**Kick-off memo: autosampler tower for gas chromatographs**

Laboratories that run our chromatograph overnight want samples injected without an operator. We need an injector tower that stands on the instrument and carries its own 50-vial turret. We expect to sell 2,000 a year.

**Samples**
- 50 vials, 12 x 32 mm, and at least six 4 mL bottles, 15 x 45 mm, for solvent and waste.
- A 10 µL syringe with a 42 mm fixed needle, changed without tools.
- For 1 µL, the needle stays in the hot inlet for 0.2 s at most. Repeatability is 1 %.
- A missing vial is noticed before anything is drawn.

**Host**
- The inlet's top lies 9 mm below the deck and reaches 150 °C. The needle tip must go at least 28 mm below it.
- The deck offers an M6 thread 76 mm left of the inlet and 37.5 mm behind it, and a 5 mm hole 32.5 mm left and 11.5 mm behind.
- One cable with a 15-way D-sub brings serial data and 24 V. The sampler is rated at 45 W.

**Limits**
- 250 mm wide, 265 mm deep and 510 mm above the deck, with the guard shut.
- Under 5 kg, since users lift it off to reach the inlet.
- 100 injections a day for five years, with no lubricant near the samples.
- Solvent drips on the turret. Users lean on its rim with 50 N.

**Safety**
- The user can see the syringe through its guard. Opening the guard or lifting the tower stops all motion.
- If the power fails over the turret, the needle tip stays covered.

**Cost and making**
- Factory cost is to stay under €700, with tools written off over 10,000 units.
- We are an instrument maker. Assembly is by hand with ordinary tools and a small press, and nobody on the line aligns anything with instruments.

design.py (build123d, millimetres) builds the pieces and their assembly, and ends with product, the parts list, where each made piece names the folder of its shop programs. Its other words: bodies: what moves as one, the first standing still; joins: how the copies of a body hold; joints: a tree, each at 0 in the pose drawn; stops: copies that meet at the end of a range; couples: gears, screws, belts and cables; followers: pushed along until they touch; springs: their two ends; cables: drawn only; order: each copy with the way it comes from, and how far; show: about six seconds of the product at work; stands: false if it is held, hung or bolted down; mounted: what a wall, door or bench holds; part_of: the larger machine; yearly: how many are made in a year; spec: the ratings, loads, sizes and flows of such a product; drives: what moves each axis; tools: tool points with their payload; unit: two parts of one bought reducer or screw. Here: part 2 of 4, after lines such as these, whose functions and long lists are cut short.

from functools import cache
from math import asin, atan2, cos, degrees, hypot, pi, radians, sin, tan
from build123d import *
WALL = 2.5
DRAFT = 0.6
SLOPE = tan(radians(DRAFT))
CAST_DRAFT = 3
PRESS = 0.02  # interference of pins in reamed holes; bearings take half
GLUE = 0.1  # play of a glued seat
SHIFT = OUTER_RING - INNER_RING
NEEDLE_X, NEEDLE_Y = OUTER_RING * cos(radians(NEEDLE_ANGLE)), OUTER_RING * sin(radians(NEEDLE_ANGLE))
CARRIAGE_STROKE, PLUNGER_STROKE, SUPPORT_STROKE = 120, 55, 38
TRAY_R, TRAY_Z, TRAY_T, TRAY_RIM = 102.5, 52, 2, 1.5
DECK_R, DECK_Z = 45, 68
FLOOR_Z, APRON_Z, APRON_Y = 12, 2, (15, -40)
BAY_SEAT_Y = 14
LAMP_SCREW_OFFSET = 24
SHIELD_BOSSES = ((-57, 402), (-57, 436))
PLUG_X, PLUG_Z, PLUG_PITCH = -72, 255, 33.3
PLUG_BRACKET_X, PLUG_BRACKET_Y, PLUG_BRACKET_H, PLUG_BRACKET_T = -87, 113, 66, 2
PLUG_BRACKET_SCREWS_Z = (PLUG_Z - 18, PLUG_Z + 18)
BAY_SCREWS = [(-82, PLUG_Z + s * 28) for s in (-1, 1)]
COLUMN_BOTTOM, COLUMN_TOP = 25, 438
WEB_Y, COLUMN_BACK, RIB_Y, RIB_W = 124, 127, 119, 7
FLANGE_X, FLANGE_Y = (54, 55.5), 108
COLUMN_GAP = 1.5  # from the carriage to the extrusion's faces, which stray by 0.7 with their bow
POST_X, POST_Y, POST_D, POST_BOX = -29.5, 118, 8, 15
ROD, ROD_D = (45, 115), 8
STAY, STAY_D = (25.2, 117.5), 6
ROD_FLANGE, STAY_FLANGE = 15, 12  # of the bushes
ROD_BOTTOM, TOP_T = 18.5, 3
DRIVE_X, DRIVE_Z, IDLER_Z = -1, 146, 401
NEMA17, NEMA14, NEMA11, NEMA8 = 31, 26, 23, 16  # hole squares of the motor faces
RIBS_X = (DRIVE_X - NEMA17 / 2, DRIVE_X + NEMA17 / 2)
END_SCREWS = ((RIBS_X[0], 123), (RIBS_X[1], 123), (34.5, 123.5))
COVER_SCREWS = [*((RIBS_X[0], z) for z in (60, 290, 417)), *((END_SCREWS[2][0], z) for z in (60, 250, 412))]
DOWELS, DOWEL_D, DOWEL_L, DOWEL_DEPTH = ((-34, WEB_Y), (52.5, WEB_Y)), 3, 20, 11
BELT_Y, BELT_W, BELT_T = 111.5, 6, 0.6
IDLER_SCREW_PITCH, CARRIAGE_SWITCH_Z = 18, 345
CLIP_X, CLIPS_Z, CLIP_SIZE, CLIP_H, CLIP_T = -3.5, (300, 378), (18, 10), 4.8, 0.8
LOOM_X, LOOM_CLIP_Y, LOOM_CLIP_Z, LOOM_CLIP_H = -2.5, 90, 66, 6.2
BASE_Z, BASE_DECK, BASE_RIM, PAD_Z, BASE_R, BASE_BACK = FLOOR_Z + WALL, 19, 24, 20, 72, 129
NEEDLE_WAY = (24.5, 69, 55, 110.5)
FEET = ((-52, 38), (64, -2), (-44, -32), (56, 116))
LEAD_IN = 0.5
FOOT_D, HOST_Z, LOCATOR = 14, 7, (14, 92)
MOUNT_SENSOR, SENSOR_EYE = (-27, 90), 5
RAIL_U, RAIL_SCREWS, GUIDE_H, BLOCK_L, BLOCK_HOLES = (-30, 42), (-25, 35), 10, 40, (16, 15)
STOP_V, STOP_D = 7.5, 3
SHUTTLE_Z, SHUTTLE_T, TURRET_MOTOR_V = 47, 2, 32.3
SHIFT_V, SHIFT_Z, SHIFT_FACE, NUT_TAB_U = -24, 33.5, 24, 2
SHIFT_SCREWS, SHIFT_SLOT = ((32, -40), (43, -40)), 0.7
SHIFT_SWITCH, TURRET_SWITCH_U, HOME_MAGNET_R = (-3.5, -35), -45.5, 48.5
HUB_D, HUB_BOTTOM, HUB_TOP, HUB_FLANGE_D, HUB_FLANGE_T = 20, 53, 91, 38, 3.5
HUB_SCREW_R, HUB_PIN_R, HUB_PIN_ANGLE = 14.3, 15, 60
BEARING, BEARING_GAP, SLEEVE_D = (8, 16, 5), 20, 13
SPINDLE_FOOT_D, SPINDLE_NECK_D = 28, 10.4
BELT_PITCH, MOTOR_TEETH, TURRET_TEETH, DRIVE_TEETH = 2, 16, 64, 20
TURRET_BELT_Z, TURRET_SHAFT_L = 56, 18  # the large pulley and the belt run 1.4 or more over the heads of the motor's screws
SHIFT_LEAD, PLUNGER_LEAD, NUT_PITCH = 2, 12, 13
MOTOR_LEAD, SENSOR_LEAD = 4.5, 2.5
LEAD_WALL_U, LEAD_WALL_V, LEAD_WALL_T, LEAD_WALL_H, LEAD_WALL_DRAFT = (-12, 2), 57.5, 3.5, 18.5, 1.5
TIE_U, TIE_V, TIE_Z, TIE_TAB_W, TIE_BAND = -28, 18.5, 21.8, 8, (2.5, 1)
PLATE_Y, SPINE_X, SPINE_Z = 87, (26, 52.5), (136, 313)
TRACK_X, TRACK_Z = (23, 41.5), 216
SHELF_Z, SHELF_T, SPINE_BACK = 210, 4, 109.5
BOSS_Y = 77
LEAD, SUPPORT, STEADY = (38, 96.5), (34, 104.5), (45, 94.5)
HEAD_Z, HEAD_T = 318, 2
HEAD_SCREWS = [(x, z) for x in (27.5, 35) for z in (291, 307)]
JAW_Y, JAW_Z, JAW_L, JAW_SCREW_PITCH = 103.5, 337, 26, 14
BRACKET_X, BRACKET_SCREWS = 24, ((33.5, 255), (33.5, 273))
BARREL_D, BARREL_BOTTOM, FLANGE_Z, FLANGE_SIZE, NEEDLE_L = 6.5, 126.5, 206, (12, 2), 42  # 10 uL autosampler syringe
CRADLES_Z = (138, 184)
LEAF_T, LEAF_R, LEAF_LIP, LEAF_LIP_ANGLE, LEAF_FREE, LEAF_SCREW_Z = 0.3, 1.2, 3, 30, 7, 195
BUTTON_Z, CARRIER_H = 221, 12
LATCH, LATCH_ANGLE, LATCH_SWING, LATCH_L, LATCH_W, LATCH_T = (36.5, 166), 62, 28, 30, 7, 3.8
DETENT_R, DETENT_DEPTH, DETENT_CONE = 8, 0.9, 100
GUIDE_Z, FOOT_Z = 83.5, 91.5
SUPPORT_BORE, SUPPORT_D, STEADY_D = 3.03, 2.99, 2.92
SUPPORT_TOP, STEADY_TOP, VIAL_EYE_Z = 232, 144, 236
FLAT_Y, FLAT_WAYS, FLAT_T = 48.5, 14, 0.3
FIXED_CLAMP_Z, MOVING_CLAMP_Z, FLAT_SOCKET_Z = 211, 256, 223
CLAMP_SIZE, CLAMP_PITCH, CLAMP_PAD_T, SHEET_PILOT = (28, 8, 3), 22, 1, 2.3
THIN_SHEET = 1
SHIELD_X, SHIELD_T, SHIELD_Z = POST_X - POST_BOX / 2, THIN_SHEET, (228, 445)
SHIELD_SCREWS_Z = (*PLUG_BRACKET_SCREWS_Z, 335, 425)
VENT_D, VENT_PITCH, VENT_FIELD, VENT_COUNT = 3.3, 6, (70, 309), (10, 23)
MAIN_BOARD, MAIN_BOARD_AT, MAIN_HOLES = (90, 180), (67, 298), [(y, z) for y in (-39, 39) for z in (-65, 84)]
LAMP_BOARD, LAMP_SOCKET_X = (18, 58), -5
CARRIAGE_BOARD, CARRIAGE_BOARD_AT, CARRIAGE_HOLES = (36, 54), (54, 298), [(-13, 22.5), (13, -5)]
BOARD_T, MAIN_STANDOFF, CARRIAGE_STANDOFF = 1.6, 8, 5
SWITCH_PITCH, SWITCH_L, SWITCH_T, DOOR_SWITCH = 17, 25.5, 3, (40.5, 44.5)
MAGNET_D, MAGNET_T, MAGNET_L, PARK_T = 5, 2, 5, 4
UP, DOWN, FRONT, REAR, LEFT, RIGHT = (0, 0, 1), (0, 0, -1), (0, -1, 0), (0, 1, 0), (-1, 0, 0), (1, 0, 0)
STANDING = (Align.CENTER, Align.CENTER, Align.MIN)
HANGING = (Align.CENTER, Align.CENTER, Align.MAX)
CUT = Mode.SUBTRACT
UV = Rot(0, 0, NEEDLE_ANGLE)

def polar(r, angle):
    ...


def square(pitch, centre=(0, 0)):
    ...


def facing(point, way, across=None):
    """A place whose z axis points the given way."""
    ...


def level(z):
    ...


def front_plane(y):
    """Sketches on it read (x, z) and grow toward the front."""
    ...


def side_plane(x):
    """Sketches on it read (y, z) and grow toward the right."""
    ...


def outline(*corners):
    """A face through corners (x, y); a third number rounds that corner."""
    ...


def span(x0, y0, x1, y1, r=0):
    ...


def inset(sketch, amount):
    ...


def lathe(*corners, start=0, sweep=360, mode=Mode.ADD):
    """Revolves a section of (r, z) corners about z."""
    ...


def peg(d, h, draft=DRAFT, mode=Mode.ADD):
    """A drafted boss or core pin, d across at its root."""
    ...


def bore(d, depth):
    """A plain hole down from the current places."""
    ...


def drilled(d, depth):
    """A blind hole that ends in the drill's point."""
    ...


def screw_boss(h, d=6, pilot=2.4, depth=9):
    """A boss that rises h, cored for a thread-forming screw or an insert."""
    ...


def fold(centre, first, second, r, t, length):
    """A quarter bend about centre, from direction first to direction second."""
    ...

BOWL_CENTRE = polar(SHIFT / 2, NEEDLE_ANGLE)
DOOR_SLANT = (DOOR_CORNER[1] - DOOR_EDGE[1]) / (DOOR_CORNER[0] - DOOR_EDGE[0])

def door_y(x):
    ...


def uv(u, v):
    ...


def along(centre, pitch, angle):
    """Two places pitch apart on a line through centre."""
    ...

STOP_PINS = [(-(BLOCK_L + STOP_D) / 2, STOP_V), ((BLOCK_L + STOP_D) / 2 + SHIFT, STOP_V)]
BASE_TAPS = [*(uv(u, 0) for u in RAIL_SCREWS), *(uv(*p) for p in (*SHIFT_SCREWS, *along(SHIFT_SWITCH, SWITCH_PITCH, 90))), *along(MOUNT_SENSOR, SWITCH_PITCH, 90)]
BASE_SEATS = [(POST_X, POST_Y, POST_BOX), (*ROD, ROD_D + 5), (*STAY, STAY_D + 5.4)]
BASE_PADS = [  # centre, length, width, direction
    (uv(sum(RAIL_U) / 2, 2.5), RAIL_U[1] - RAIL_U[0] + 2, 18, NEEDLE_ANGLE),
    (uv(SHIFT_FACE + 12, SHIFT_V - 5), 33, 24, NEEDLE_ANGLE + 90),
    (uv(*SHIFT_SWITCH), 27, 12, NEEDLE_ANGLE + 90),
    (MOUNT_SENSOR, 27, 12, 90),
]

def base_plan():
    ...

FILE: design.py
@cache
def base_casting(stock):
    rise = BASE_RIM - BASE_DECK
    with BuildPart() as casting:
        extrude(level(BASE_Z) * base_plan(), BASE_RIM - BASE_Z, taper=1.5)
        extrude(level(BASE_RIM) * inset(base_plan(), WALL), -rise, taper=CAST_DRAFT, mode=CUT)
        # Ribs
        for x in (-14, 9):
            extrude(level(BASE_DECK) * span(x - 1.5, 78, x + 1.5, BASE_BACK - 1.5), rise - 1, taper=CAST_DRAFT)
        for angle in (219, 245, 275, 305):
            extrude(level(BASE_DECK) * Pos(BOWL_CENTRE) * Rot(0, 0, angle) * span(58, -1.5, BASE_R - 1.5, 1.5), rise - 1, taper=CAST_DRAFT)
        for web in (span(STAY[0] - 3, NEEDLE_WAY[3] + 1, STAY[0] + 6, STAY[1] - 3.5), span(ROD[0] - 4, NEEDLE_WAY[3] - 3, FLANGE_X[1] + 1, ROD[1] - 4.5),
                    span(POST_X - 5.5, POST_Y + 3.8, POST_X + 9, BASE_BACK)):
            extrude(level(BASE_DECK) * (web & inset(base_plan(), 1)), rise - 1, taper=CAST_DRAFT)
        # Pads and bosses
        for centre, length, width, angle in BASE_PADS:
            extrude(level(BASE_DECK) * Pos(centre) * Rot(0, 0, angle) * span(-length / 2, -width / 2, length / 2, width / 2, 2), PAD_Z - BASE_DECK + stock, taper=CAST_DRAFT)
        for x, y, d in BASE_SEATS:
            with Locations((x, y, BASE_DECK)):
                peg(d - 0.6, COLUMN_BOTTOM - BASE_DECK + stock, 2)
        with Locations(*[(x, y, BASE_DECK) for x, y in DOWELS]):
            peg(DOWEL_D + 4.4, COLUMN_BOTTOM - BASE_DECK + stock, 2)
        extrude(level(BASE_DECK) * span(ROD[0] + 3, FLANGE_Y, FEET[-1][0] + 3.5, DOWELS[1][1] - 2), rise - 3, taper=CAST_DRAFT)
        for x, y in END_SCREWS:
            extrude(level(BASE_Z) * span(x - 6.3, y - 6.5, x + 6, BASE_BACK), COLUMN_BOTTOM - BASE_Z + stock, taper=1.5)
        with Locations(*[(x, y, BASE_DECK) for x, y in (*FEET, LOCATOR)]):
            peg(9, rise - 2, CAST_DRAFT)
        # Wall for the clip of the shuttle's leads
        extrude(level(BASE_DECK) * UV * span(LEAD_WALL_U[0], LEAD_WALL_V, LEAD_WALL_U[1], LEAD_WALL_V + LEAD_WALL_T, 1), LEAD_WALL_H, taper=LEAD_WALL_DRAFT)
        # Seat of the leads' clip, window for the turret motor, cored leads of the large bores
        with BuildSketch(level(BASE_DECK)):
            with Locations((LOOM_X, LOOM_CLIP_Y)):
                RectangleRounded(CLIP_SIZE[0] + 1, CLIP_SIZE[1] + 2, 1)
        extrude(amount=-CLIP_T, taper=CAST_DRAFT, mode=CUT)
        extrude(level(BASE_DECK) * UV * span(-20, TURRET_MOTOR_V - 19.5, 20 + SHIFT, TURRET_MOTOR_V + 19.5, 3), BASE_Z - BASE_DECK, taper=CAST_DRAFT, mode=CUT)
        for x, y, d, bottom in ((POST_X, POST_Y, POST_D, BASE_Z), (*ROD, ROD_D, ROD_BOTTOM), (*STAY, STAY_D, ROD_BOTTOM)):
            with Locations(facing((x, y, COLUMN_BOTTOM + stock), DOWN)):
                peg(d - 1, COLUMN_BOTTOM + stock - bottom, CAST_DRAFT, CUT)
        with Locations(*[facing((x, y, COLUMN_BOTTOM + stock), DOWN) for x, y in END_SCREWS]):
            peg(3.9, COLUMN_BOTTOM + stock - BASE_Z, 2, CUT)
    return casting.part


@cache
def make_base():
    with BuildPart() as base:
        add(base_casting(0))
        top = COLUMN_BOTTOM
        for places, d in ((BASE_TAPS, 3), (FEET, 4), (END_SCREWS, 4.3), ([uv(*p) for p in STOP_PINS], STOP_D - PRESS), (DOWELS, DOWEL_D - PRESS), ([LOCATOR], 5 - PRESS),
                          ([MOUNT_SENSOR], SENSOR_EYE), ([(POST_X, POST_Y)], POST_D), ([ROD], ROD_D), ([STAY], STAY_D)):
            with Locations(*[(x, y, top) for x, y in places]):
                bore(d, top - BASE_Z)
        for place, d in ((ROD, ROD_D), (STAY, STAY_D), ((POST_X, POST_Y), POST_D)):
            with Locations((*place, top)):
                Cone(d / 2, d / 2 + LEAD_IN, LEAD_IN, align=HANGING, mode=CUT)
    return base.part


@cache
def make_foot():
    h = FLOOR_Z - HOST_Z
    with BuildPart() as foot:
        lathe((2.25, h), (2.25, 2.55), (4.8, 0), (FOOT_D / 2 - 0.8, 0), (FOOT_D / 2, 0.8), (FOOT_D / 2, h))
    return foot.part


POST_L, POST_THREAD, POST_FLATS = 60, 6, 12


@cache
def make_mounting_post():
    r, shoulder = POST_D / 2 - 0.05, BASE_Z - HOST_Z
    with BuildPart() as post:  # its M6 end screws into the host's inlet cover
        lathe((0, -HOST_Z), (2.4, -HOST_Z), (POST_THREAD / 2, 0.6 - HOST_Z), (POST_THREAD / 2, -2), (2.3, -2), (2.3, 0), (FOOT_D / 2 - 0.3, 0), (FOOT_D / 2 - 0.3, shoulder),
              (r, shoulder), (r, shoulder + POST_L - 3), (r - 1.5, shoulder + POST_L), (1, shoulder + POST_L), (0, shoulder + POST_L - 1.73))
        with Locations(*[(0, s * (POST_FLATS / 2 + 2), 0) for s in (-1, 1)]):
            Box(20, 4, shoulder, align=STANDING, mode=CUT)
    return post.part


def column_section():
    """Behind the two rods the web is set back and the ribs are rounded, to clear the carriage's bushes."""
    half, x0, (x, y), lobe = RIB_W / 2, POST_X - POST_BOX / 2, DOWELS[1], DOWEL_D - 0.3
    web = STAY[1] + STAY_FLANGE / 2 + COLUMN_GAP
    ribs = [(RIBS_X[0], RIB_Y, 0.5, WEB_Y, WEB_Y), (RIBS_X[1], RIB_Y, 1, WEB_Y, web), (END_SCREWS[2][0], END_SCREWS[2][1] - half, half - 0.1, web, web)]
    front = [c for a, tip, r, left, right in ribs for c in ((a - half, left, 0.5), (a - half, tip, r), (a + half, tip, r), (a + half, right, 0.5))]
    with BuildSketch(mode=Mode.PRIVATE) as section:
        add(outline((x0, COLUMN_BACK, 1), (x0, POST_Y - POST_BOX / 2, 3), (x0 + POST_BOX, POST_Y - POST_BOX / 2, 5), (x0 + POST_BOX, WEB_Y, 0.5), *front,
                    (x - lobe, web, 0.5), (x - lobe, y - lobe, lobe), (FLANGE_X[0], y - lobe, 0.5), (FLANGE_X[0], FLANGE_Y, 0.5), (FLANGE_X[1], FLANGE_Y, 0.5), (FLANGE_X[1], COLUMN_BACK, 1)))
        with Locations((POST_X, POST_Y)):
            Circle(POST_D / 2 + 0.2, mode=CUT)
    return section.sketch


DRIVE_SCREWS = square(NEMA17, (DRIVE_X, DRIVE_Z))
IDLER_SCREWS = [(x, IDLER_Z + s * IDLER_SCREW_PITCH / 2) for x in RIBS_X for s in (-1, 1)]
CARRIAGE_SWITCH = (RIBS_X[1], CARRIAGE_SWITCH_Z)
COLUMN_TAPS = [*COVER_SCREWS, *IDLER_SCREWS, *along(CARRIAGE_SWITCH, SWITCH_PITCH, 90)]
END_HOLE_DEPTH = 14


@cache
def make_column():
    with BuildPart() as column:
        extrude(level(COLUMN_BOTTOM) * column_section(), COLUMN_TOP - COLUMN_BOTTOM)
        with Locations(*[facing((x, y, z), way) for x, y in END_SCREWS for z, way in ((COLUMN_TOP, UP), (COLUMN_BOTTOM, DOWN))]):
            bore(4, END_HOLE_DEPTH - 2)
            drilled(3.3, END_HOLE_DEPTH)
        with Locations(*[facing((x, y, COLUMN_BOTTOM), DOWN) for x, y in DOWELS]):
            drilled(DOWEL_D + 0.03, DOWEL_DEPTH)
            Cone(DOWEL_D / 2, DOWEL_D / 2 + 0.3, 0.3, align=HANGING, mode=CUT)
        with Locations(*[facing((x, COLUMN_BACK, z), REAR) for x, z in COLUMN_TAPS]):
            bore(3, COLUMN_BACK - RIB_Y)
        with Locations(*[facing((x, COLUMN_BACK, z), REAR) for x, z in DRIVE_SCREWS]):
            CounterSinkHole(1.7, 1.12 * 3, COLUMN_BACK - RIB_Y, 90)
        with Locations(*[facing((SHIELD_X, POST_Y, z), LEFT) for z in SHIELD_SCREWS_Z]):
            bore(3, POST_BOX / 2)
    return column.part


CATCH_Y = door_y(DOOR_SWITCH[0]) + WALL
KEEPER_Y = CATCH_Y + MAGNET_T + 0.15


@cache
def make_top_plate():
    x, half = DOOR_SWITCH[0], SWITCH_L / 2
    with BuildPart() as plate:
        with BuildSketch(level(COLUMN_TOP)):  # the arm's end is the keeper of the door's magnet
            add(outline((SHIELD_X + 0.5, COLUMN_BACK, 1), (SHIELD_X + 0.5, 109, 2), (x - half, 109, 8), (x - half, KEEPER_Y - half * DOOR_SLANT, 1),
                        (x + half, KEEPER_Y + half * DOOR_SLANT, 1), (x + half, 103, 4), (FLANGE_X[1], 108, 2), (FLANGE_X[1], COLUMN_BACK, 1)))
            for places, d in ((END_SCREWS, 4.3), ([ROD], 4.3), ([STAY], 3.3), (along(DOOR_SWITCH, SWITCH_PITCH, 0), 3)):
                with Locations(*places):
                    Circle(d / 2, mode=CUT)
        extrude(amount=TOP_T)
    return plate.part


IDLER_PLATE_T = 3


@cache
def make_idler_plate():
    with BuildPart() as plate:
        with BuildSketch():
            RectangleRounded(NEMA17 + 9, IDLER_SCREW_PITCH + 13, 2)
            Circle(2, mode=CUT)
            with GridLocations(NEMA17, IDLER_SCREW_PITCH, 2, 2):  # slots to tension the belt
                SlotCenterToCenter(3, 3.4, rotation=90, mode=CUT)
        extrude(amount=IDLER_PLATE_T)
    return plate.part


SHIELD_FOLD_Y, SHIELD_BACK = BAY_SEAT_Y + 2 * SHIELD_T, COLUMN_BACK - 2


def flat_cable_holes(clamp_z, window_z):
    """The window that the flat cable passes, and the pilot holes of its clamp."""
    with BuildSketch(mode=Mode.PRIVATE) as holes:
        with Locations((FLAT_Y, window_z)):
            RectangleRounded(FLAT_WAYS + 5, 7, 1.5)
        with Locations(*along((FLAT_Y, clamp_z), CLAMP_PITCH, 0)):
            Circle(SHEET_PILOT / 2)
    return holes.sketch


@cache
def make_cable_clamp():
    """Its ends seat on the sheet."""
    length, width, height = CLAMP_SIZE
    with BuildPart() as clamp:
        extrude(level(height) * span(-length / 2, -width / 2, length / 2, width / 2, 1.5), -height, taper=1)
        Box(FLAT_WAYS + 2, width, FLAT_T + CLAMP_PAD_T, align=STANDING, mode=CUT)
        with Locations(*[(x, y, height) for x, y in along((0, 0), CLAMP_PITCH, 0)]):
            bore(3.2, height)
    return clamp.part


@cache
def make_shield():
    low, high = SHIELD_BOSSES[0][1] - 9, SHIELD_Z[1]
    x, y = SHIELD_X - 2 * SHIELD_T, SHIELD_FOLD_Y
    half, tip = CLAMP_SIZE[0] / 2, FIXED_CLAMP_Z - CLAMP_SIZE[1] / 2
    tongue = ((FLAT_Y - half, SHIELD_Z[0], 2), (FLAT_Y - half, tip, 2), (FLAT_Y + half, tip, 2), (FLAT_Y + half, SHIELD_Z[0], 2))
    with BuildPart() as shield:
        with BuildSketch(side_plane(SHIELD_X)):
            add(outline((y + 6, SHIELD_Z[0], 2), *tongue, (SHIELD_BACK, SHIELD_Z[0], 2), (SHIELD_BACK, high, 2), (y, high), (y, low), (y + 6, low, 2)))
            add(flat_cable_holes(FIXED_CLAMP_Z, FLAT_SOCKET_Z), mode=CUT)
            with Locations(VENT_FIELD):
                with GridLocations(VENT_PITCH, VENT_PITCH, *VENT_COUNT):
                    Circle(VENT_D / 2, mode=CUT)
            with Locations(*[(MAIN_BOARD_AT[0] + a, MAIN_BOARD_AT[1] + b) for a, b in MAIN_HOLES]):
                Circle(2.1, mode=CUT)
            with Locations(*[(POST_Y, z) for z in SHIELD_SCREWS_Z]):
                Circle(1.7, mode=CUT)
        extrude(amount=-SHIELD_T)
        fold((x, y, low), FRONT, RIGHT, SHIELD_T, SHIELD_T, high - low)
        with BuildSketch(front_plane(BAY_SEAT_Y)):
            add(outline((x, low), (x, high), (SHIELD_BOSSES[0][0] - 6, high, 3), (SHIELD_BOSSES[0][0] - 6, low, 3)))
            with Locations(*SHIELD_BOSSES):
                Circle(1.7, mode=CUT)
        extrude(amount=-SHIELD_T)
    return shield.part


@cache
def make_plug_bracket():
    """It leads the pull on the host cable into the column, and takes two of the rear cover's screws.."""
    t, low, high = PLUG_BRACKET_T, PLUG_Z - PLUG_BRACKET_H / 2, PLUG_Z + PLUG_BRACKET_H / 2
    x, y = SHIELD_X - SHIELD_T - 2 * t, COLUMN_BACK - 2 * t
    with BuildPart() as bracket:
        with BuildSketch(front_plane(COLUMN_BACK)):
            add(outline((x, low), (x, high), (PLUG_BRACKET_X, high, 3), (PLUG_BRACKET_X, low, 3)))
            with Locations((PLUG_X, PLUG_Z)):  # DA-15 cut-out, for a plug behind the panel
                RectangleRounded(11.4, 28.8, 2, mode=CUT)
                SlotCenterToCenter(PLUG_PITCH, 3.2, rotation=90, mode=CUT)
            with Locations(*BAY_SCREWS):
                Circle(1.5, mode=CUT)
        extrude(amount=t)
        fold((x, y, low), RIGHT, REAR, t, t, high - low)
        with BuildSketch(side_plane(x + t)):
            add(outline((y, low), (y, high), (PLUG_BRACKET_Y, high, 3), (PLUG_BRACKET_Y, low, 3)))
            with Locations(*[(POST_Y, z) for z in PLUG_BRACKET_SCREWS_Z]):
                Circle(1.7, mode=CUT)
        extrude(amount=t)
    return bracket.part


def board(size, holes):
    with BuildPart() as card:
        with BuildSketch():
            RectangleRounded(*size, 2)
            with Locations(*holes):
                Circle(1.6, mode=CUT)
        extrude(amount=BOARD_T)
    return card.part


LAMP_HOLES = along((0, 0), 2 * LAMP_SCREW_OFFSET, 90)


@cache
def make_main_board():
    return board(MAIN_BOARD, MAIN_HOLES)


@cache
def make_lamp_board():
    return board(LAMP_BOARD, LAMP_HOLES)


@cache
def make_carriage_board():
    return board(CARRIAGE_BOARD, CARRIAGE_HOLES)


# ---------------------------------------------------------------- shuttle and turret drive

BLOCK_Z = PAD_Z + GUIDE_H
SHUTTLE_TOP = SHUTTLE_Z + SHUTTLE_T
BLOCK_SCREWS = [(i * BLOCK_HOLES[0] / 2, j * BLOCK_HOLES[1] / 2) for i in (-1, 1) for j in (-1, 1)]
BEARINGS_Z = (HUB_BOTTOM, HUB_BOTTOM + BEARING[2] + BEARING_GAP)
RACE_TOP = BEARINGS_Z[1] + BEARING[2]
SPINDLE_TOP = RACE_TOP - 0.3
FLANGE_TOP = DECK_Z - TRAY_T
HUB_SCREWS = [polar(HUB_SCREW_R, a) for a in (0, 120, 240)]
SHIFT_MAGNET = (SHIFT_V - 9, SHIFT_Z - 5)
PULLEY_WEB = 2.8
MOTOR_GUIDES, MOTOR_CLAMPS = square(NEMA14)[::2], square(NEMA14)[1::2]
SHOULDER_D, GUIDE_SHOULDER = 4, SHUTTLE_T + 0.1
TIE_H = MOTOR_LEAD + SENSOR_LEAD


def tip_radius(teeth):
    """Outside radius of a GT2 pulley."""
    return teeth * BELT_PITCH / (2 * pi) - 0.254


@cache
def make_shift_bracket():
    t, (v0, v1), top = THIN_SHEET, (SHIFT_V - 21, SHIFT_V + 11.5), SHIFT_Z + 11
    with BuildPart() as bracket:
        with BuildSketch(level(PAD_Z)):
            add(outline((SHIFT_FACE + t, v0), (SHIFT_FACE + 24, v0, 2), (SHIFT_FACE + 24, v1, 2), (SHIFT_FACE + t, v1)))
            with Locations(*SHIFT_SCREWS):
                Circle(1.7, mode=CUT)
        extrude(amount=t)
        fold((SHIFT_FACE + t, v0, PAD_Z + 2 * t), DOWN, LEFT, t, t, v1 - v0)
        with BuildSketch(side_plane(SHIFT_FACE)):  # NEMA 8 face, slotted: the motor is clamped at the height of the nut
            add(outline((v0, PAD_Z + 2 * t), (v1, PAD_Z + 2 * t), (v1, top, 2), (SHIFT_V - 11.5, top, 2), (v0, PAD_Z + 8)))
            with Locations((SHIFT_V, SHIFT_Z)):
                SlotCenterToCenter(SHIFT_SLOT, 15.2, rotation=90, mode=CUT)
                with Locations(*square(NEMA8)):
                    SlotCenterToCenter(SHIFT_SLOT, 2.3, rotation=90, mode=CUT)
        extrude(amount=-t)
    return bracket.part


@cache
def make_shuttle_plate():
    t, u, (v0, v1), edge = SHUTTLE_T, NUT_TAB_U - SHUTTLE_T, (SHIFT_V - 14, SHIFT_V + 5), TIE_V - 2 * SHUTTLE_T
    with BuildPart() as plate:
        with BuildSketch(level(SHUTTLE_Z)):
            add(outline((u, v1), (u, v0), (-30, v0, 5), (-50.5, -14, 5), (-50.5, edge, 5), (-18, edge, 3), (-18, 50, 5), (18, 50, 5), (18, v1 + 3, 3), (u - 3, v1 + 3, 1.2), (u - 3, v1, 1.2)))
            Circle(SPINDLE_NECK_D / 2 + 0.1, mode=CUT)
            with Locations(*BLOCK_SCREWS, *along((TURRET_SWITCH_U, 0), SWITCH_PITCH, 90)):
                Circle(1.7, mode=CUT)
            # NEMA 14 face, slotted: the motor slides on two shoulder screws under the belt, and the outer screws, which are free from above, clamp it
            with Locations((0, TURRET_MOTOR_V)):
                for places, d in (([(0, 0)], 22.3), (MOTOR_GUIDES, SHOULDER_D + 0.2), (MOTOR_CLAMPS, 3.3)):
                    with Locations(*places):
                        SlotCenterToCenter(1.2, d, rotation=90, mode=CUT)
        extrude(amount=t)
        fold((u, v0, SHUTTLE_Z - t), UP, RIGHT, t, t, v1 - v0)
        with BuildSketch(side_plane(NUT_TAB_U)):
            add(outline((v0, SHUTTLE_Z - t), (v0, SHIFT_Z - 10, 2), (v1, SHIFT_Z - 10, 2), (v1, SHUTTLE_Z - t)))
            for places, d in (([(SHIFT_V, SHIFT_Z)], 6.2), (along((SHIFT_V, SHIFT_Z), NUT_PITCH, 90), 2), ([SHIFT_MAGNET], MAGNET_D + GLUE)):
                with Locations(*places):
                    Circle(d / 2, mode=CUT)
        extrude(amount=t)
        # Tab that the leads are tied to
        u0, u1 = TIE_U - TIE_TAB_W / 2, TIE_U + TIE_TAB_W / 2
        fold((u0, edge, SHUTTLE_Z - t), REAR, UP, t, t, TIE_TAB_W)
        with BuildSketch(front_plane(TIE_V)):
            add(outline((u0, SHUTTLE_Z - t), (u0, TIE_Z, 1), (u1, TIE_Z, 1), (u1, SHUTTLE_Z - t)))
            with Locations((TIE_U, TIE_Z + TIE_H + t / 2)):
                RectangleRounded(TIE_BAND[0] + 1, t, 0.4, mode=CUT)
        extrude(amount=t)
    return plate.part


SPINDLE_HOLE = 12


@cache
def make_spindle():
    foot, neck, journal = SPINDLE_FOOT_D / 2, SPINDLE_NECK_D / 2, BEARING[0] / 2
    with BuildPart() as spindle:
        lathe((0, BLOCK_Z), (foot, BLOCK_Z), (foot, SHUTTLE_Z - 0.3), (foot - 0.3, SHUTTLE_Z), (neck, SHUTTLE_Z), (neck, HUB_BOTTOM), (journal, HUB_BOTTOM),
              (journal, SPINDLE_TOP - 0.4), (journal - 0.4, SPINDLE_TOP), (0, SPINDLE_TOP))
        with Locations((0, 0, SPINDLE_TOP)):
            bore(4, SPINDLE_HOLE - 2)
            drilled(3.3, SPINDLE_HOLE)
        with Locations(*[(u, v, SHUTTLE_Z) for u, v in BLOCK_SCREWS]):
            bore(3.4, SHUTTLE_Z - BLOCK_Z)
    return spindle.part


HUB_THROAT = 13.5


@cache
def make_hub():
    r, seat, flange = HUB_D / 2, (BEARING[1] - PRESS / 2) / 2, HUB_FLANGE_D / 2
    with BuildPart() as hub:  # the neck's end is threaded M20 x 1 for the cap
        lathe((seat + 0.3, HUB_BOTTOM), (r - 0.4, HUB_BOTTOM), (r, HUB_BOTTOM + 0.4), (r, FLANGE_TOP - HUB_FLANGE_T), (flange, FLANGE_TOP - HUB_FLANGE_T), (flange, FLANGE_TOP),
              (r, FLANGE_TOP), (r, HUB_TOP - 0.7), (r - 0.7, HUB_TOP), (seat + 0.3, HUB_TOP), (seat, HUB_TOP - 0.3), (seat, BEARINGS_Z[1]), (HUB_THROAT / 2, BEARINGS_Z[1]),
              (HUB_THROAT / 2, HUB_BOTTOM + BEARING[2]), (seat, HUB_BOTTOM + BEARING[2]), (seat, HUB_BOTTOM + 0.3))
        with Locations(*[(x, y, FLANGE_TOP) for x, y in HUB_SCREWS]):
            bore(3, HUB_FLANGE_T)
        with Locations((*polar(HUB_PIN_R, HUB_PIN_ANGLE), FLANGE_TOP)):
            bore(3 - PRESS, HUB_FLANGE_T)
    return hub.part


@cache
def make_bearing_sleeve():
    r, end, hole, top = SLEEVE_D / 2, SPINDLE_NECK_D / 2, BEARING[0] / 2 + 0.1, BEARING_GAP
    with BuildPart() as sleeve:  # the hub's throat centres it; its ends touch the inner rings only
        lathe((hole, LEAD_IN), (hole + LEAD_IN, 0), (end, 0), (end, 1), (r, 2), (r, top - 2), (end, top - 1), (end, top), (hole + LEAD_IN, top), (hole, top - LEAD_IN))
    return sleeve.part


def toothed(teeth):
    """The section of a GT2 pulley."""
    with BuildSketch(mode=Mode.PRIVATE) as wheel:
        Circle(tip_radius(teeth))
        with PolarLocations(tip_radius(teeth) - 0.17, teeth):
            Circle(0.58, mode=CUT)
    return wheel.sketch


@cache
def make_turret_pulley():
    top, bottom, r = FLANGE_TOP - HUB_FLANGE_T, TURRET_BELT_Z - BELT_W / 2 - 0.5, tip_radius(TURRET_TEETH)
    with BuildPart() as pulley:
        extrude(level(bottom) * toothed(TURRET_TEETH), top - PULLEY_WEB - bottom)
        with Locations((0, 0, bottom)):
            peg(2 * r - 5, top - PULLEY_WEB - bottom, mode=CUT)
        lathe((HUB_D / 2 + 0.05, top - PULLEY_WEB), (r + 1.4, top - PULLEY_WEB), (r + 1.3, top), (HUB_D / 2 + 0.1, top))
        with Locations(*[(x, y, top) for x, y in HUB_SCREWS]):
            bore(3.3, PULLEY_WEB)
    return pulley.part

# ---------------------------------------------------------------- carriage

PLATE_BACK = PLATE_Y + WALL
BUSHING_D, SUPPORT_BUSH_D, SPRING_BUSH_D = 10, 6, 8
BELT_X = DRIVE_X + tip_radius(DRIVE_TEETH)
LEG_X = BELT_X + BELT_T
CARRIER_TOP = TRACK_Z + CARRIER_H
LATCH_Y = NEEDLE_Y - BARREL_D / 2 - 0.1
LATCH_TAIL, LATCH_STOP_T = 8, 3.3
DETENT_ANGLE = LATCH_ANGLE + 180 + LATCH_SWING / 2
DETENT = tuple(a + b for a, b in zip(LATCH, polar(DETENT_R, DETENT_ANGLE)))
JAW_DATUM = FLANGE_Z + FLANGE_SIZE[1]


def shelf_fall(y):
    """How far a shelf's faces have drawn in at y."""
    return (y - PLATE_BACK) * SLOPE


def latch_stops():
    """One wall meets the shut latch's tail, the other the open latch's arm."""
    (x, z), (dx, dz), draft = LATCH, polar(LATCH_TAIL, LATCH_ANGLE), (PLATE_Y - LATCH_Y) * SLOPE
    tail, arm = x - dx - LATCH_W / 2 + draft, x - LATCH_W / 2 + draft
    return span(SPINE_X[0], z - dz - 6, tail, z - dz + 6), span(arm - LATCH_STOP_T, z + 14, arm, z + 24)


SUPPORT_SEATS = [(*SUPPORT, SPINE_Z[0] + SHELF_T, SUPPORT_BUSH_D), (*STEADY, SPINE_Z[0] + SHELF_T, SUPPORT_BUSH_D), (*SUPPORT, SHELF_Z + SHELF_T, SPRING_BUSH_D)]
CARRIAGE_BORES = [(*ROD, SHELF_Z + SHELF_T, BUSHING_D), (*LEAD, SHELF_Z + SHELF_T, 3.1), *SUPPORT_SEATS]
VIAL_SENSOR_HOLES = [((SUPPORT[1], VIAL_EYE_Z), SENSOR_EYE), *[(place, 3.2) for place in along((SUPPORT[1], VIAL_EYE_Z), SWITCH_PITCH, 90)]]


@cache
def carriage_moulding():
    (x0, x1), (z0, z1), back, front = SPINE_X, SPINE_Z, front_plane(PLATE_BACK), front_plane(PLATE_Y)
    lobe = x1 - ROD[0] - 0.2
    with BuildPart() as carriage:
        extrude(front * outline((x0, z0), (x1, z0), (x1, TRACK_Z), (TRACK_X[1], TRACK_Z), (TRACK_X[1], z1), (TRACK_X[0], z1, 2), (TRACK_X[0], TRACK_Z), (x0, TRACK_Z - 6)), -WALL)
        # Walls and shelves behind the plate
        extrude(back * span(x0, z0, x0 + WALL, z1), PLATE_BACK - SPINE_BACK, taper=DRAFT)
        extrude(back * span(x1 - WALL, z0, x1, SHELF_Z + 1), PLATE_BACK - SPINE_BACK + 5.5, taper=DRAFT)
        for z, plan in ((z0, outline((0, 80), (70, 80), (70, SPINE_BACK - 5.5), (42, SPINE_BACK - 5.5), (38, SPINE_BACK), (0, SPINE_BACK))),
                        (SHELF_Z, outline((0, 80), (x1 + 0.4, 80), (ROD[0] + lobe, ROD[1] + lobe, lobe - 0.3), (ROD[0] - lobe + 0.3, ROD[1] + lobe, lobe - 0.3),
                                          (ROD[0] - lobe, SPINE_BACK + 1.5), (SUPPORT[0] - 2, SPINE_BACK + 1.5), (x0 + WALL + 0.5, SPINE_BACK), (0, SPINE_BACK)))):
            with BuildPart(mode=Mode.PRIVATE) as shelf:
                extrude(back * span(x0, z, x1, z + SHELF_T), PLATE_BACK - WEB_Y, taper=DRAFT)
                extrude(level(z) * plan, SHELF_T, mode=Mode.INTERSECT)
            add(shelf.part)
        # Two barrel cradles, and the jaw that the leaf spring holds the syringe's flange against
        for z in CRADLES_Z:
            extrude(front * span(NEEDLE_X - FLANGE_SIZE[0] / 2, z, x1, z + WALL), 9, taper=DRAFT)
        with BuildPart(mode=Mode.PRIVATE) as jaw:  # its underside is the datum of the dose, and has no draft up to its lead-in
            extrude(front * span(38.5, JAW_DATUM - 1, x1, JAW_DATUM + WALL), 11, taper=DRAFT)
            extrude(side_plane(x0) * outline((PLATE_Y, JAW_DATUM), (NEEDLE_Y - 2.5, JAW_DATUM), (PLATE_Y - 11, JAW_DATUM + 1), (PLATE_Y - 11, TRACK_Z), (PLATE_Y, TRACK_Z)), x1 - x0, mode=Mode.INTERSECT)
        add(jaw.part)
        for z, gap in (*[(z, BARREL_D) for z in CRADLES_Z], (JAW_DATUM, 3)):
            r = gap / 2 + 0.05
            extrude(level(z) * outline((NEEDLE_X - r - 0.2, 70), (NEEDLE_X + r + 0.2, 70), (NEEDLE_X + r, NEEDLE_Y + r, r - 0.05), (NEEDLE_X - r, NEEDLE_Y + r, r - 0.05)), WALL, mode=CUT)
        # Boss of the leaf spring's screw
        extrude(back * span(NEEDLE_X - 3, LEAF_SCREW_Z - 3, x1 - 1, LEAF_SCREW_Z + 3, 1), -6, taper=DRAFT)
        with Locations(facing((NEEDLE_X, PLATE_Y, LEAF_SCREW_Z), REAR)):
            peg(2.5, 7, mode=CUT)
        # Bosses for the head plate, cable bracket, latch and detent, and the latch's stops
        with Locations(*[facing((x, PLATE_Y, z), FRONT) for x, z in (*HEAD_SCREWS, *BRACKET_SCREWS)]):
            screw_boss(PLATE_Y - BOSS_Y, 6, 2.4, 9.8)
        with BuildSketch(front):
            SlotCenterPoint([(a + b) / 2 for a, b in zip(LATCH, DETENT)], LATCH, 8)
        extrude(amount=PLATE_Y - LATCH_Y, taper=DRAFT)
        with Locations(facing((LATCH[0], LATCH_Y, LATCH[1]), FRONT)):
            bore(4, 7.5)
        with Locations(facing((DETENT[0], LATCH_Y, DETENT[1]), REAR)):
            peg(3.1, PLATE_Y - LATCH_Y + 0.5, mode=CUT)
        for stop in latch_stops():
            extrude(front * stop, PLATE_Y - LATCH_Y + LATCH_T, taper=DRAFT)
    return carriage.part


@cache
def make_carriage():
    with BuildPart() as carriage:
        add(carriage_moulding())
        for x, y, z, d in CARRIAGE_BORES:
            with Locations((x, y, z)):
                bore(d, SHELF_T)
        for (y, z), d in VIAL_SENSOR_HOLES:
            with Locations(facing((SPINE_X[0], y, z), LEFT)):
                bore(d, WALL)
        with Locations(facing((DETENT[0], LATCH_Y, DETENT[1]), FRONT)):
            bore(4, PLATE_BACK - LATCH_Y)
    return carriage.part


@cache
def make_flange_spring():
    """A forked leaf that stands on the upper cradle. It presses the flange up with 9 N."""
    t, r, (width, _), lip = LEAF_T, LEAF_R, FLANGE_SIZE, Vector(polar(LEAF_LIP, 180 + LEAF_LIP_ANGLE))
    with BuildPart() as leaf:
        with BuildSketch(side_plane(NEEDLE_X - width / 2)):
            with BuildLine():
                upright_leg = Line((PLATE_Y - t / 2, CRADLES_Z[1] + WALL), (PLATE_Y - t / 2, FLANGE_Z - t - r))
                knee = JernArc(upright_leg @ 1, upright_leg % 1, r + t / 2, 90)
                fork = Line(knee @ 1, (NEEDLE_Y, FLANGE_Z - t / 2))
                crest = JernArc(fork @ 1, fork % 1, r + t / 2, LEAF_LIP_ANGLE)
                Line(crest @ 1, crest @ 1 + lip)
            trace(line_width=t)
        extrude(amount=width)
        with BuildSketch(level(FLANGE_Z)):
            with Locations((NEEDLE_X, NEEDLE_Y - 5)):
                SlotCenterToCenter(10, BARREL_D + 0.5, rotation=90)
        extrude(amount=-4, mode=CUT)
        with Locations(facing((NEEDLE_X, PLATE_Y, LEAF_SCREW_Z), REAR)):
            bore(3.2, t)
    return leaf.part


PLUNGER_MOTOR_SCREWS = square(NEMA11, LEAD)[:3]
JAW_SCREWS = along((JAW_Y, JAW_Z), JAW_SCREW_PITCH, 90)
CARRIAGE_MAGNET = (BELT_Y + 0.5, CARRIAGE_SWITCH_Z)


@cache
def make_head_plate():
    t, (x0, x1), (y0, y1) = HEAD_T, (TRACK_X[0] + 0.5, SPINE_X[1]), (JAW_Y - 5.5, RIB_Y - COLUMN_GAP)
    front, left = BOSS_Y + t, LEG_X + 2 * t
    with BuildPart() as plate:
        with BuildSketch(level(HEAD_Z)) as deck:
            add(outline((x0, front), (x1, front), (x1, ROD[1]), (ROD[0], y1), (left, y1), (left, y0), (16, y0, 3), (x0, front + 7, 3)))
            for place, d in ((ROD, ROD_FLANGE), (STAY, STAY_FLANGE)):  # a lobe over each bush's flange
                with Locations(place):
                    Circle(d / 2)
            fillet([v for v in deck.vertices() if abs(v.Y - y1) < 0.01 and v.X > left + 1], 1)
            for places, d in (([ROD], BUSHING_D), ([STAY], STAY_D + 2), ([LEAD], 22.2), (PLUNGER_MOTOR_SCREWS, 2.8)):  # NEMA 11 face
                with Locations(*places):
                    Circle(d / 2, mode=CUT)
        extrude(amount=t)
        # Front flange, whose lower edge stops the plunger carrier
        fold((x0, front, HEAD_Z - t), FRONT, UP, t, t, x0 - x1)
        with BuildSketch(front_plane(BOSS_Y)):
            low = CARRIER_TOP + PLUNGER_STROKE
            add(outline((x0, HEAD_Z - t), (x0, low, 2), (x1, low, 2), (x1, HEAD_Z - t)))
            with Locations(*HEAD_SCREWS):
                Circle(1.6, mode=CUT)
        extrude(amount=t)
        # Leg that carries the belt
        fold((left, y0, HEAD_Z + 2 * t), DOWN, LEFT, t, t, y1 - y0)
        with BuildSketch(side_plane(LEG_X)):
            add(outline((y0, HEAD_Z + 2 * t), (y1, HEAD_Z + 2 * t), (y1, JAW_Z + JAW_L / 2, 2), (y0, JAW_Z + JAW_L / 2, 2)))
            with Locations(*JAW_SCREWS):
                Circle(1.7, mode=CUT)
            with Locations(CARRIAGE_MAGNET):
                Circle((MAGNET_D + GLUE) / 2, mode=CUT)
        extrude(amount=t)
    return plate.part


JAW_T = 4


@cache
def make_belt_jaw():
    """Its back lies on z = 0; x runs across the belt from the screws."""
    edge, half = BELT_Y - JAW_Y - BELT_W / 2, JAW_L / 2
    with BuildPart() as jaw:
        extrude(span(-4.5, -half, edge + BELT_W + 0.5, half, 1), JAW_T - BELT_T, taper=1)
        extrude(level(JAW_T - BELT_T) * span(-4.4, 0.1 - half, edge - 1, half - 0.1, 1), BELT_T)
        with BuildSketch(side_plane(edge - 0.5)):  # grooves for six teeth of each of the belt's ends
            with Locations((0, JAW_T - BELT_T - 0.1)):
                with GridLocations(BELT_PITCH, 1, 12, 1):
                    Circle(0.6)
        extrude(amount=BELT_W + 2, mode=CUT)
        with Locations(*[(x, y, JAW_T) for x, y in along((0, 0), JAW_SCREW_PITCH, 90)]):
            bore(3.3, JAW_T)
    return jaw.part


@cache
def make_cable_bracket():
    t, (y, z), (w, h) = THIN_SHEET, CARRIAGE_BOARD_AT, CARRIAGE_BOARD
    low, high, x, back = BRACKET_SCREWS[0][1] - 6, BRACKET_SCREWS[1][1] + 6, BRACKET_X + 2 * t, BOSS_Y - 2 * t
    front, top = FLAT_Y - CLAMP_SIZE[0] / 2, z + h / 2 + 1
    with BuildPart() as bracket:
        with BuildSketch(side_plane(BRACKET_X)):
            add(outline((front, low + 2, 2), (back - 3, low), (back, low), (back, high), (back - 3, high, 1), (back - 3, z + 2, 3), (y, top, 3), (front, top, 2)))
            add(flat_cable_holes(MOVING_CLAMP_Z, MOVING_CLAMP_Z + 8.5), mode=CUT)
            with Locations(*[(y + a, z + b) for a, b in CARRIAGE_HOLES]):
                Circle(2.1, mode=CUT)
        extrude(amount=t)
        fold((x, back, low), REAR, LEFT, t, t, high - low)
        with BuildSketch(front_plane(BOSS_Y)):
            add(outline((x, low), (BRACKET_SCREWS[0][0] + 4.5, low, 2), (BRACKET_SCREWS[0][0] + 4.5, high, 2), (x, high)))
            with Locations(*BRACKET_SCREWS):
                Circle(1.6, mode=CUT)
        extrude(amount=t)
    return bracket.part


BUTTON_SIZE, THUMB_SEAT_Y, NUT_D = (7, 6), NEEDLE_Y - 9, 8
NUT_SCREWS = along(LEAD, NUT_PITCH, 0)
SOCKET_PLAY, FORK_PLAY, FORK_T = 0.15, 0.1, 3


@cache
def make_plunger_carrier():
    edge, bottom, reach = TRACK_X[1] + 0.5, level(TRACK_Z), hypot(ROD[0] - LEAD[0], ROD[1] - LEAD[1])
    toward_rod = bottom * Pos(LEAD) * Rot(0, 0, degrees(atan2(ROD[1] - LEAD[1], ROD[0] - LEAD[0])))
    slot, socket = (ROD_D + FORK_PLAY) / 2, BUTTON_SIZE[0] / 2 + SOCKET_PLAY
    with BuildPart() as carrier:
        with Locations((NEEDLE_X, NEEDLE_Y, TRACK_Z), (*LEAD, TRACK_Z)):
            peg(11.6, CARRIER_H)
        with Locations(*[(x, y, TRACK_Z) for x, y in NUT_SCREWS]):
            peg(4.8, CARRIER_H)
        extrude(bottom * span(edge, NEEDLE_Y + 3.5, edge + 3, LEAD[1] - 0.5), CARRIER_H, taper=DRAFT)
        # The fork on the guide rod takes the lead screw's torque; the button then strays by 0.05 at most
        prongs = [(3, -3.5), (reach - 9, -3.5, 2), (reach - 6, -slot - WALL, 2), (reach + 2, -slot - WALL, 1), (reach + 2, -slot, 0.5), (reach - slot - 0.7, -slot, slot - 1)]
        extrude(toward_rod * outline(*prongs, *[(a, -b, *r) for a, b, *r in prongs[::-1]]), FORK_T)
        extrude(toward_rod * span(3, -1, reach - slot - 1.2, 1), CARRIER_H - 3, taper=DRAFT)
        with Locations(facing((NEEDLE_X, NEEDLE_Y - 3, BUTTON_Z), FRONT)):
            peg(7.8, NEEDLE_Y - 3 - THUMB_SEAT_Y, 1)
        # The thumb screw seats the button in a vee, where it lies on the needle's axis
        vee = bottom * Pos(NEEDLE_X, NEEDLE_Y - SOCKET_PLAY * 2 ** 0.5) * Rot(0, 0, 45)
        extrude(vee * span(-socket, -socket, socket, socket, 3), BUTTON_Z + BUTTON_SIZE[1] / 2 - TRACK_Z, mode=CUT)
        loft([vee * Pos(0, 0, z) * span(-socket - wider, -socket - wider, socket + wider, socket + wider, 3 + wider) for z, wider in ((0, LEAD_IN), (LEAD_IN, 0))], ruled=True, mode=CUT)
        with Locations(facing((*LEAD, CARRIER_TOP), DOWN)):
            peg(NUT_D + 0.3, CARRIER_H, mode=CUT)
        with Locations(*[(x, y, CARRIER_TOP) for x, y in NUT_SCREWS]):
            bore(1.8, 8.2)
        with Locations(facing((NEEDLE_X, THUMB_SEAT_Y, BUTTON_Z), FRONT)):
            bore(4, 4)
            bore(3.2, 7)
    return carrier.part


THUMB_L, THUMB_HEAD = 8, (9, 8)


@cache
def make_thumb_screw():
    (d, h) = THUMB_HEAD
    with BuildPart() as screw:  # M3, with a knurled head
        lathe((0, -THUMB_L), (1.2, -THUMB_L), (1.5, 0.3 - THUMB_L), (1.5, -1.5), (1.15, -1.5), (1.15, 0), (d / 2, 0), (d / 2, h - 0.4), (d / 2 - 0.4, h), (3, h), (3, h - 1.5), (0, h - 1.5))
    return screw.part


@cache
def make_syringe_latch():
    with BuildPart() as latch:
        with BuildSketch():
            with Locations(((LATCH_L - LATCH_TAIL) / 2, 0)):
                SlotCenterToCenter(LATCH_L + LATCH_TAIL, LATCH_W)
            Circle(4.6)
            Circle(2.1, mode=CUT)
        extrude(amount=LATCH_T)
        extrude(level(LATCH_T) * span(LATCH_L - 8, -1, LATCH_L + 1, 1, 0.8), 4, taper=2)  # finger rib
        # The detent's ball holds it shut and open against 4.5 N at the rib
        with PolarLocations(DETENT_R, 2, 180 - LATCH_SWING / 2, LATCH_SWING, endpoint=True):
            Cone(DETENT_DEPTH * tan(radians(DETENT_CONE / 2)), 0, DETENT_DEPTH, align=STANDING, mode=CUT)
    return latch.part


GUIDE_D, GUIDE_H_ABOVE, GUIDE_HEAD = 4, 2, 1.2
BEAD, BEAD_H = 0.1, 1.1  # keeps the needle guide in the foot
NOSE_D, NOSE_BORE, NOSE_DROP = 12, 8.4, FOOT_Z - GUIDE_Z - GUIDE_HEAD  # the foot's nose
FOOT_HUB_H = SPINE_Z[0] - SUPPORT_STROKE - FOOT_Z
ROD_SEAT, KNURL_D, GUIDE_SEAT = 3, 3.03, GUIDE_D - 0.03
E_CLIP_GROOVE, E_CLIP_D, E_CLIP_T = 2.3, 6, 0.6  # DIN 6799
BEARING_L, BEARING_LIP, BEARING_FLANGE_T = SHELF_T - 0.4, 1, 1
SUPPORT_BEARINGS = [(x, y, z - shelf_fall(y - d / 2 - BEARING_LIP)) for x, y, z, d in SUPPORT_SEATS]
E_CLIP_Z = SUPPORT_BEARINGS[0][2] + BEARING_FLANGE_T
SPIGOT_D, UPPER_SPIGOT_L, LOWER_SPIGOT_L, SPRING_SEAT_T = 6, 4, 22, 0.8  # they guide the spring


@cache
def make_support_foot(stock=0):
    """It hangs on two rods 15 apart, which keep the needle guide within 0.15 of the needle's axis.

    Only its nose reaches down between the vials; the syringe's barrel dips into the nose at the end of the stroke.
    """
    hubs, rib_h, floor = (SUPPORT, STEADY, (NEEDLE_X, NEEDLE_Y)), FOOT_HUB_H - 1, GUIDE_H_ABOVE - NOSE_DROP
    with BuildPart() as foot:
        for (x, y), (to_x, to_y) in zip(hubs, hubs[1:]):
            arm, reach = Pos(x, y) * Rot(0, 0, degrees(atan2(to_y - y, to_x - x))), hypot(to_x - x, to_y - y)
            extrude(arm * span(0, -3, reach, 3), 2)
            extrude(level(2) * arm * span(0, -1.1, reach, 1.1), rib_h - 2, taper=1)
        with Locations(SUPPORT, STEADY):
            peg(7, FOOT_HUB_H)
            with Locations((0, 0, FOOT_HUB_H)):
                bore(ROD_SEAT - stock, FOOT_HUB_H)
        with Locations((NEEDLE_X, NEEDLE_Y)):
            peg(NOSE_D, rib_h)
            with Locations(facing((0, 0, 0), DOWN)):
                peg(NOSE_D, NOSE_DROP, 2)
            with Locations(facing((0, 0, rib_h), DOWN)):
                peg(NOSE_BORE, rib_h - floor, mode=CUT)
            with Locations((0, 0, floor)):
                bore(GUIDE_SEAT - stock, GUIDE_H_ABOVE)
    return foot.part


@cache
def make_needle_guide():
    r, neck, top = GUIDE_D / 2, GUIDE_H_ABOVE + 0.1, GUIDE_H_ABOVE + BEAD_H
    with BuildPart() as guide:
        lathe((0.4, -GUIDE_HEAD), (4, -GUIDE_HEAD), (4, 0), (r, 0), (r, neck), (r + BEAD, neck), (r + BEAD, top - 0.6), (r - 0.3, top), (1.2, top), (0.4, top - 0.8))
    return guide.part


def knurled_rod(d, length):
    """Its knurled end is pressed into the foot, flush with the underside.."""
    r, knurl = d / 2, KNURL_D / 2
    lathe((0, 0), (knurl - 0.3, 0), (knurl, 0.3), (knurl, FOOT_HUB_H - 1), (r, FOOT_HUB_H - 1), (r, length - 0.3), (r - 0.3, length), (0, length))


@cache
def make_support_rod():
    with BuildPart() as rod:
        knurled_rod(SUPPORT_D, SUPPORT_TOP - FOOT_Z)
        with Locations((0, 0, E_CLIP_Z - FOOT_Z - 0.05)):
            add(make_ring(E_CLIP_GROOVE, E_CLIP_D, E_CLIP_T + 0.1), mode=CUT)
    return rod.part


@cache
def make_steady_rod():
    with BuildPart() as rod:
        knurled_rod(STEADY_D, STEADY_TOP - FOOT_Z)
    return rod.part


def rod_bearing(seat_d, *end):
    """A flanged bearing with a knurled seat; end: the corners from the bore's lower mouth out to the seat."""
    r, flange, hole = seat_d / 2 + 0.02, seat_d / 2 + BEARING_LIP, SUPPORT_BORE / 2
    lathe(*end, (r - 0.3, -BEARING_L), (r, 0.3 - BEARING_L), (r, 0), (flange, 0), (flange, BEARING_FLANGE_T), (hole, BEARING_FLANGE_T))


@cache
def make_support_bearing():
    hole = SUPPORT_BORE / 2
    with BuildPart() as bearing:
        rod_bearing(SUPPORT_BUSH_D, (hole, 0.3 - BEARING_L), (hole + 0.3, -BEARING_L))
    return bearing.part


@cache
def make_spring_bearing():
    """The support rod's upper bearing, whose spigot centres the spring.."""
    hole, r, tip = SUPPORT_BORE / 2, SPIGOT_D / 2, -BEARING_L - UPPER_SPIGOT_L
    with BuildPart() as bearing:
        rod_bearing(SPRING_BUSH_D, (hole, tip + 0.3), (hole + 0.3, tip), (r - LEAD_IN, tip), (r, tip + LEAD_IN), (r, -BEARING_L))
    return bearing.part


# The spring is dropped over its rod through the upper seat, and the bearing closes it in. Its 4.3 N at rest carry the unpowered carriage, 3.5 N.
# An injection takes it to 7.1 N and 670 MPa, a third of the wire's strength
SPRING_Z = (E_CLIP_Z + E_CLIP_T + SPRING_SEAT_T, SUPPORT_BEARINGS[2][2] - BEARING_L)
SPRING_D, SPRING_WIRE, SPRING_COILS, SPRING_FREE = 7.8, 0.6, 35, 117
SPRING_GUIDE_BORE = 3.1


@cache
def make_spring_guide():
    """It stands on the E-clip, and seats and guides the spring.."""
    hole, r, top = SPRING_GUIDE_BORE / 2, SPIGOT_D / 2, SPRING_SEAT_T + LOWER_SPIGOT_L
    with BuildPart() as guide:
        lathe((hole, 0), (SPRING_D / 2, 0), (SPRING_D / 2, SPRING_SEAT_T), (r, SPRING_SEAT_T), (r, top - 2), (r - 0.7, top), (hole + 0.3, top), (hole, top - 0.3))
    return guide.part


@cache
def make_support_spring():
    with BuildPart() as spring:
        lathe((SPRING_D / 2 - SPRING_WIRE, 0), (SPRING_D / 2, 0), (SPRING_D / 2, SPRING_Z[1] - SPRING_Z[0]), (SPRING_D / 2 - SPRING_WIRE, SPRING_Z[1] - SPRING_Z[0]))
    return spring.part


# ---------------------------------------------------------------- bought units

MOTOR_TAP_DEPTH = {2: 2.5, 2.5: 3.5, 3: 4.5}


@cache
def make_stepper(width, length, encoder, pitch, screw, pilot, shaft):
    """A NEMA stepper's case, face on z = 0, with its encoder cover below."""
    with BuildPart() as motor:
        for start, depth, corner in ((0, length / 4, 0.1), (length / 4, length / 2, 0.16), (3 * length / 4, length / 4, 0.1)):
            with BuildSketch(level(-start)) as case:
                Rectangle(width, width)
                chamfer(case.vertices(), min(corner * width, width - pitch - screw - 0.6) if start == 0 else corner * width)
            extrude(amount=-depth)
        Cylinder(pilot / 2, 2 if pilot > 20 else 1.5, align=STANDING)
        if encoder:
            with Locations((0, 0, -length)):
                Cylinder(0.4 * width, encoder, align=HANGING)
        with Locations(*square(pitch)):
            bore(screw, MOTOR_TAP_DEPTH[screw])
        with Locations((0, 0, 2)):
            bore(shaft + 0.1, length)
        with Locations((0, 0, -length / 2)):
            Cylinder(width / 4 + 0.2, length / 2 + 0.4, mode=CUT)
    return motor.part


def rotor(width, body, d, length):
    """The magnet stack on a shaft that stands length out of the motor's face."""
    lathe((0, 2.2 - body), (d / 2, 2.2 - body), (d / 2, length - 0.3), (d / 2 - 0.3, length), (0, length))
    with Locations((0, 0, -body / 2)):
        Cylinder(width / 4, body / 2)


@cache
def make_motor_shaft(width, body, length):
    with BuildPart() as shaft:
        rotor(width, body, 5, length)
        with Locations((3, 0, length)):
            Box(2, 6, 12, align=HANGING, mode=CUT)
    return shaft.part


@cache
def make_lead_screw(width, body, d, length, journal=0):
    with BuildPart() as screw:
        rotor(width, body, d, length)
        if journal:
            with Locations((0, 0, length)):
                Cylinder(1.5, journal, align=STANDING)
    return screw.part


@cache
def make_lead_nut(d, body, length):
    """Its flange stands on z = 0, and its body hangs below."""
    with BuildPart() as nut:
        with BuildSketch():
            SlotOverall(NUT_PITCH + 4.6, body)
            with Locations(*along((0, 0), NUT_PITCH, 0)):
                Circle(1.15, mode=CUT)
        extrude(amount=2)
        Cylinder(body / 2, length, align=HANGING)
        Hole(d / 2 + 0.02)
    return nut.part


PULLEY_FACE, PULLEY_HUB = 7, 4.6
SET_SCREW_Z = PULLEY_FACE / 2 + 1 + PULLEY_HUB / 2


@cache
def make_timing_pulley(teeth):
    """The middle of its teeth is z = 0, and its hub is above."""
    r = tip_radius(teeth) + 1.7
    with BuildPart() as pulley:
        extrude(toothed(teeth), PULLEY_FACE / 2, both=True)
        with Locations((0, 0, PULLEY_FACE / 2)):
            Cylinder(r, 1 + PULLEY_HUB, align=STANDING)
        with Locations((0, 0, -PULLEY_FACE / 2)):
            Cylinder(r, 1, align=HANGING)
        Hole(2.5)
        with Locations(facing((r, 0, SET_SCREW_Z), RIGHT)):
            bore(3, r)
    return pulley.part


IDLER_W = 2 * (RIB_Y - IDLER_PLATE_T - BELT_Y)


@cache
def make_idler_pulley():
    with BuildPart() as pulley:
        extrude(toothed(DRIVE_TEETH), PULLEY_FACE / 2, both=True)
        with Locations(*[(0, 0, s * (PULLEY_FACE / 2 + 0.35)) for s in (-1, 1)]):
            Cylinder(8.5, 0.7)
        Hole(3.55)
    return pulley.part


@cache
def make_idler_core():
    with BuildPart() as core:
        Cylinder(3.5, IDLER_W)
        Hole(2)
    return core.part


@cache
def make_belt(teeth_a, teeth_b, centres):
    """The backing of a GT2 belt round pulleys at the origin and at y = centres; its teeth lie in their grooves."""
    with BuildPart() as belt:
        for t, mode in ((BELT_T, Mode.ADD), (0, CUT)):
            a, b = tip_radius(teeth_a) + t, tip_radius(teeth_b) + t
            lean = degrees(asin((a - b) / centres))
            (ax, ay), (bx, by) = polar(a, lean), polar(b, lean)
            with BuildSketch():
                with BuildLine():
                    ThreePointArc((-ax, ay), (0, -a), (ax, ay))
                    Line((ax, ay), (bx, centres + by))
                    ThreePointArc((bx, centres + by), (0, centres + b), (-bx, centres + by))
                    Line((-bx, centres + by), (-ax, ay))
                make_face()
            extrude(amount=BELT_W / 2, both=True, mode=mode)
    return belt.part


RAIL_H, RAIL_SEAT, RAIL_PITCH = 6.5, 3, 20


@cache
def make_guide_rail():
    with BuildPart() as rail:
        extrude(span(RAIL_U[0], -4.5, RAIL_U[1], 4.5), RAIL_H)
        with Locations(*[(u, 0, RAIL_H) for u in range(RAIL_SCREWS[0], RAIL_SCREWS[1] + 1, RAIL_PITCH)]):
            CounterBoreHole(1.75, 3, RAIL_H - RAIL_SEAT)
        with Locations(*[(0, s * 4.5, 4.5) for s in (-1, 1)]):
            Box(100, 1.6, 1.4, mode=CUT)
    return rail.part


@cache
def make_guide_block():
    with BuildPart() as block:
        extrude(level(2) * span(-BLOCK_L / 2, -10, BLOCK_L / 2, 10, 0.5), GUIDE_H - 2)
        extrude(span(-30, -4.55, 30, 4.55), RAIL_H + 0.2, mode=CUT)
        with Locations(*[(0, s * 4.5, 4.5) for s in (-1, 1)]):
            Box(BLOCK_L, 1.5, 1.3)
        with Locations(*[(u, v, GUIDE_H) for u, v in BLOCK_SCREWS]):
            bore(3, 3.8)
    return block.part


ROD_L, ROD_TAP = COLUMN_TOP - ROD_BOTTOM, 10


@cache
def make_ground_rod(d, tap):
    r = d / 2 - 0.005
    with BuildPart() as rod:
        lathe((0, 0), (r - 0.5, 0), (r, 0.5), (r, ROD_L - 0.3), (r - 0.3, ROD_L), (tap / 2, ROD_L), (tap / 2, ROD_L - ROD_TAP), (0, ROD_L - ROD_TAP))
    return rod.part


@cache
def make_flanged_bush(d, flange, length):
    with BuildPart() as bush:
        lathe((d / 2 + 0.02, 1 - length), (d / 2 + 0.7, 1 - length), (d / 2 + 1.02, 1.3 - length), (d / 2 + 1.02, 0), (flange / 2, 0), (flange / 2, 1), (d / 2 + 0.02, 1))
    return bush.part


COLLAR_H = 6


@cache
def make_stop_collar():
    with BuildPart() as collar:
        lathe((STAY_D / 2, 0), (6, 0), (6, COLLAR_H), (STAY_D / 2, COLLAR_H))
        with Locations(facing((0, -6, COLLAR_H / 2), FRONT)):
            bore(3, 6)
    return collar.part


@cache
def make_ring(bore_d, outside, height):
    """A washer, bearing ring, ring magnet or standoff."""
    with BuildPart() as ring:
        Cylinder(outside / 2, height, align=STANDING)
        Hole(bore_d / 2)
    return ring.part


@cache
def make_insert(length):
    with BuildPart() as insert:
        Cylinder(2, length, align=HANGING)
        Hole(1.5)
    return insert.part


@cache
def make_pin(d, length, edge=0.2):
    """A pin or disc magnet."""
    with BuildPart() as pin:
        Cylinder(d / 2, length, align=STANDING)
        chamfer(pin.edges().filter_by(GeomType.CIRCLE), edge)
    return pin.part


@cache
def make_e_clip():
    with BuildPart() as clip:
        add(make_ring(E_CLIP_GROOVE, E_CLIP_D, E_CLIP_T))
        extrude(outline((0, -1), (E_CLIP_D, -1.4), (E_CLIP_D, 1.4), (0, 1)), E_CLIP_T, mode=CUT)
    return clip.part
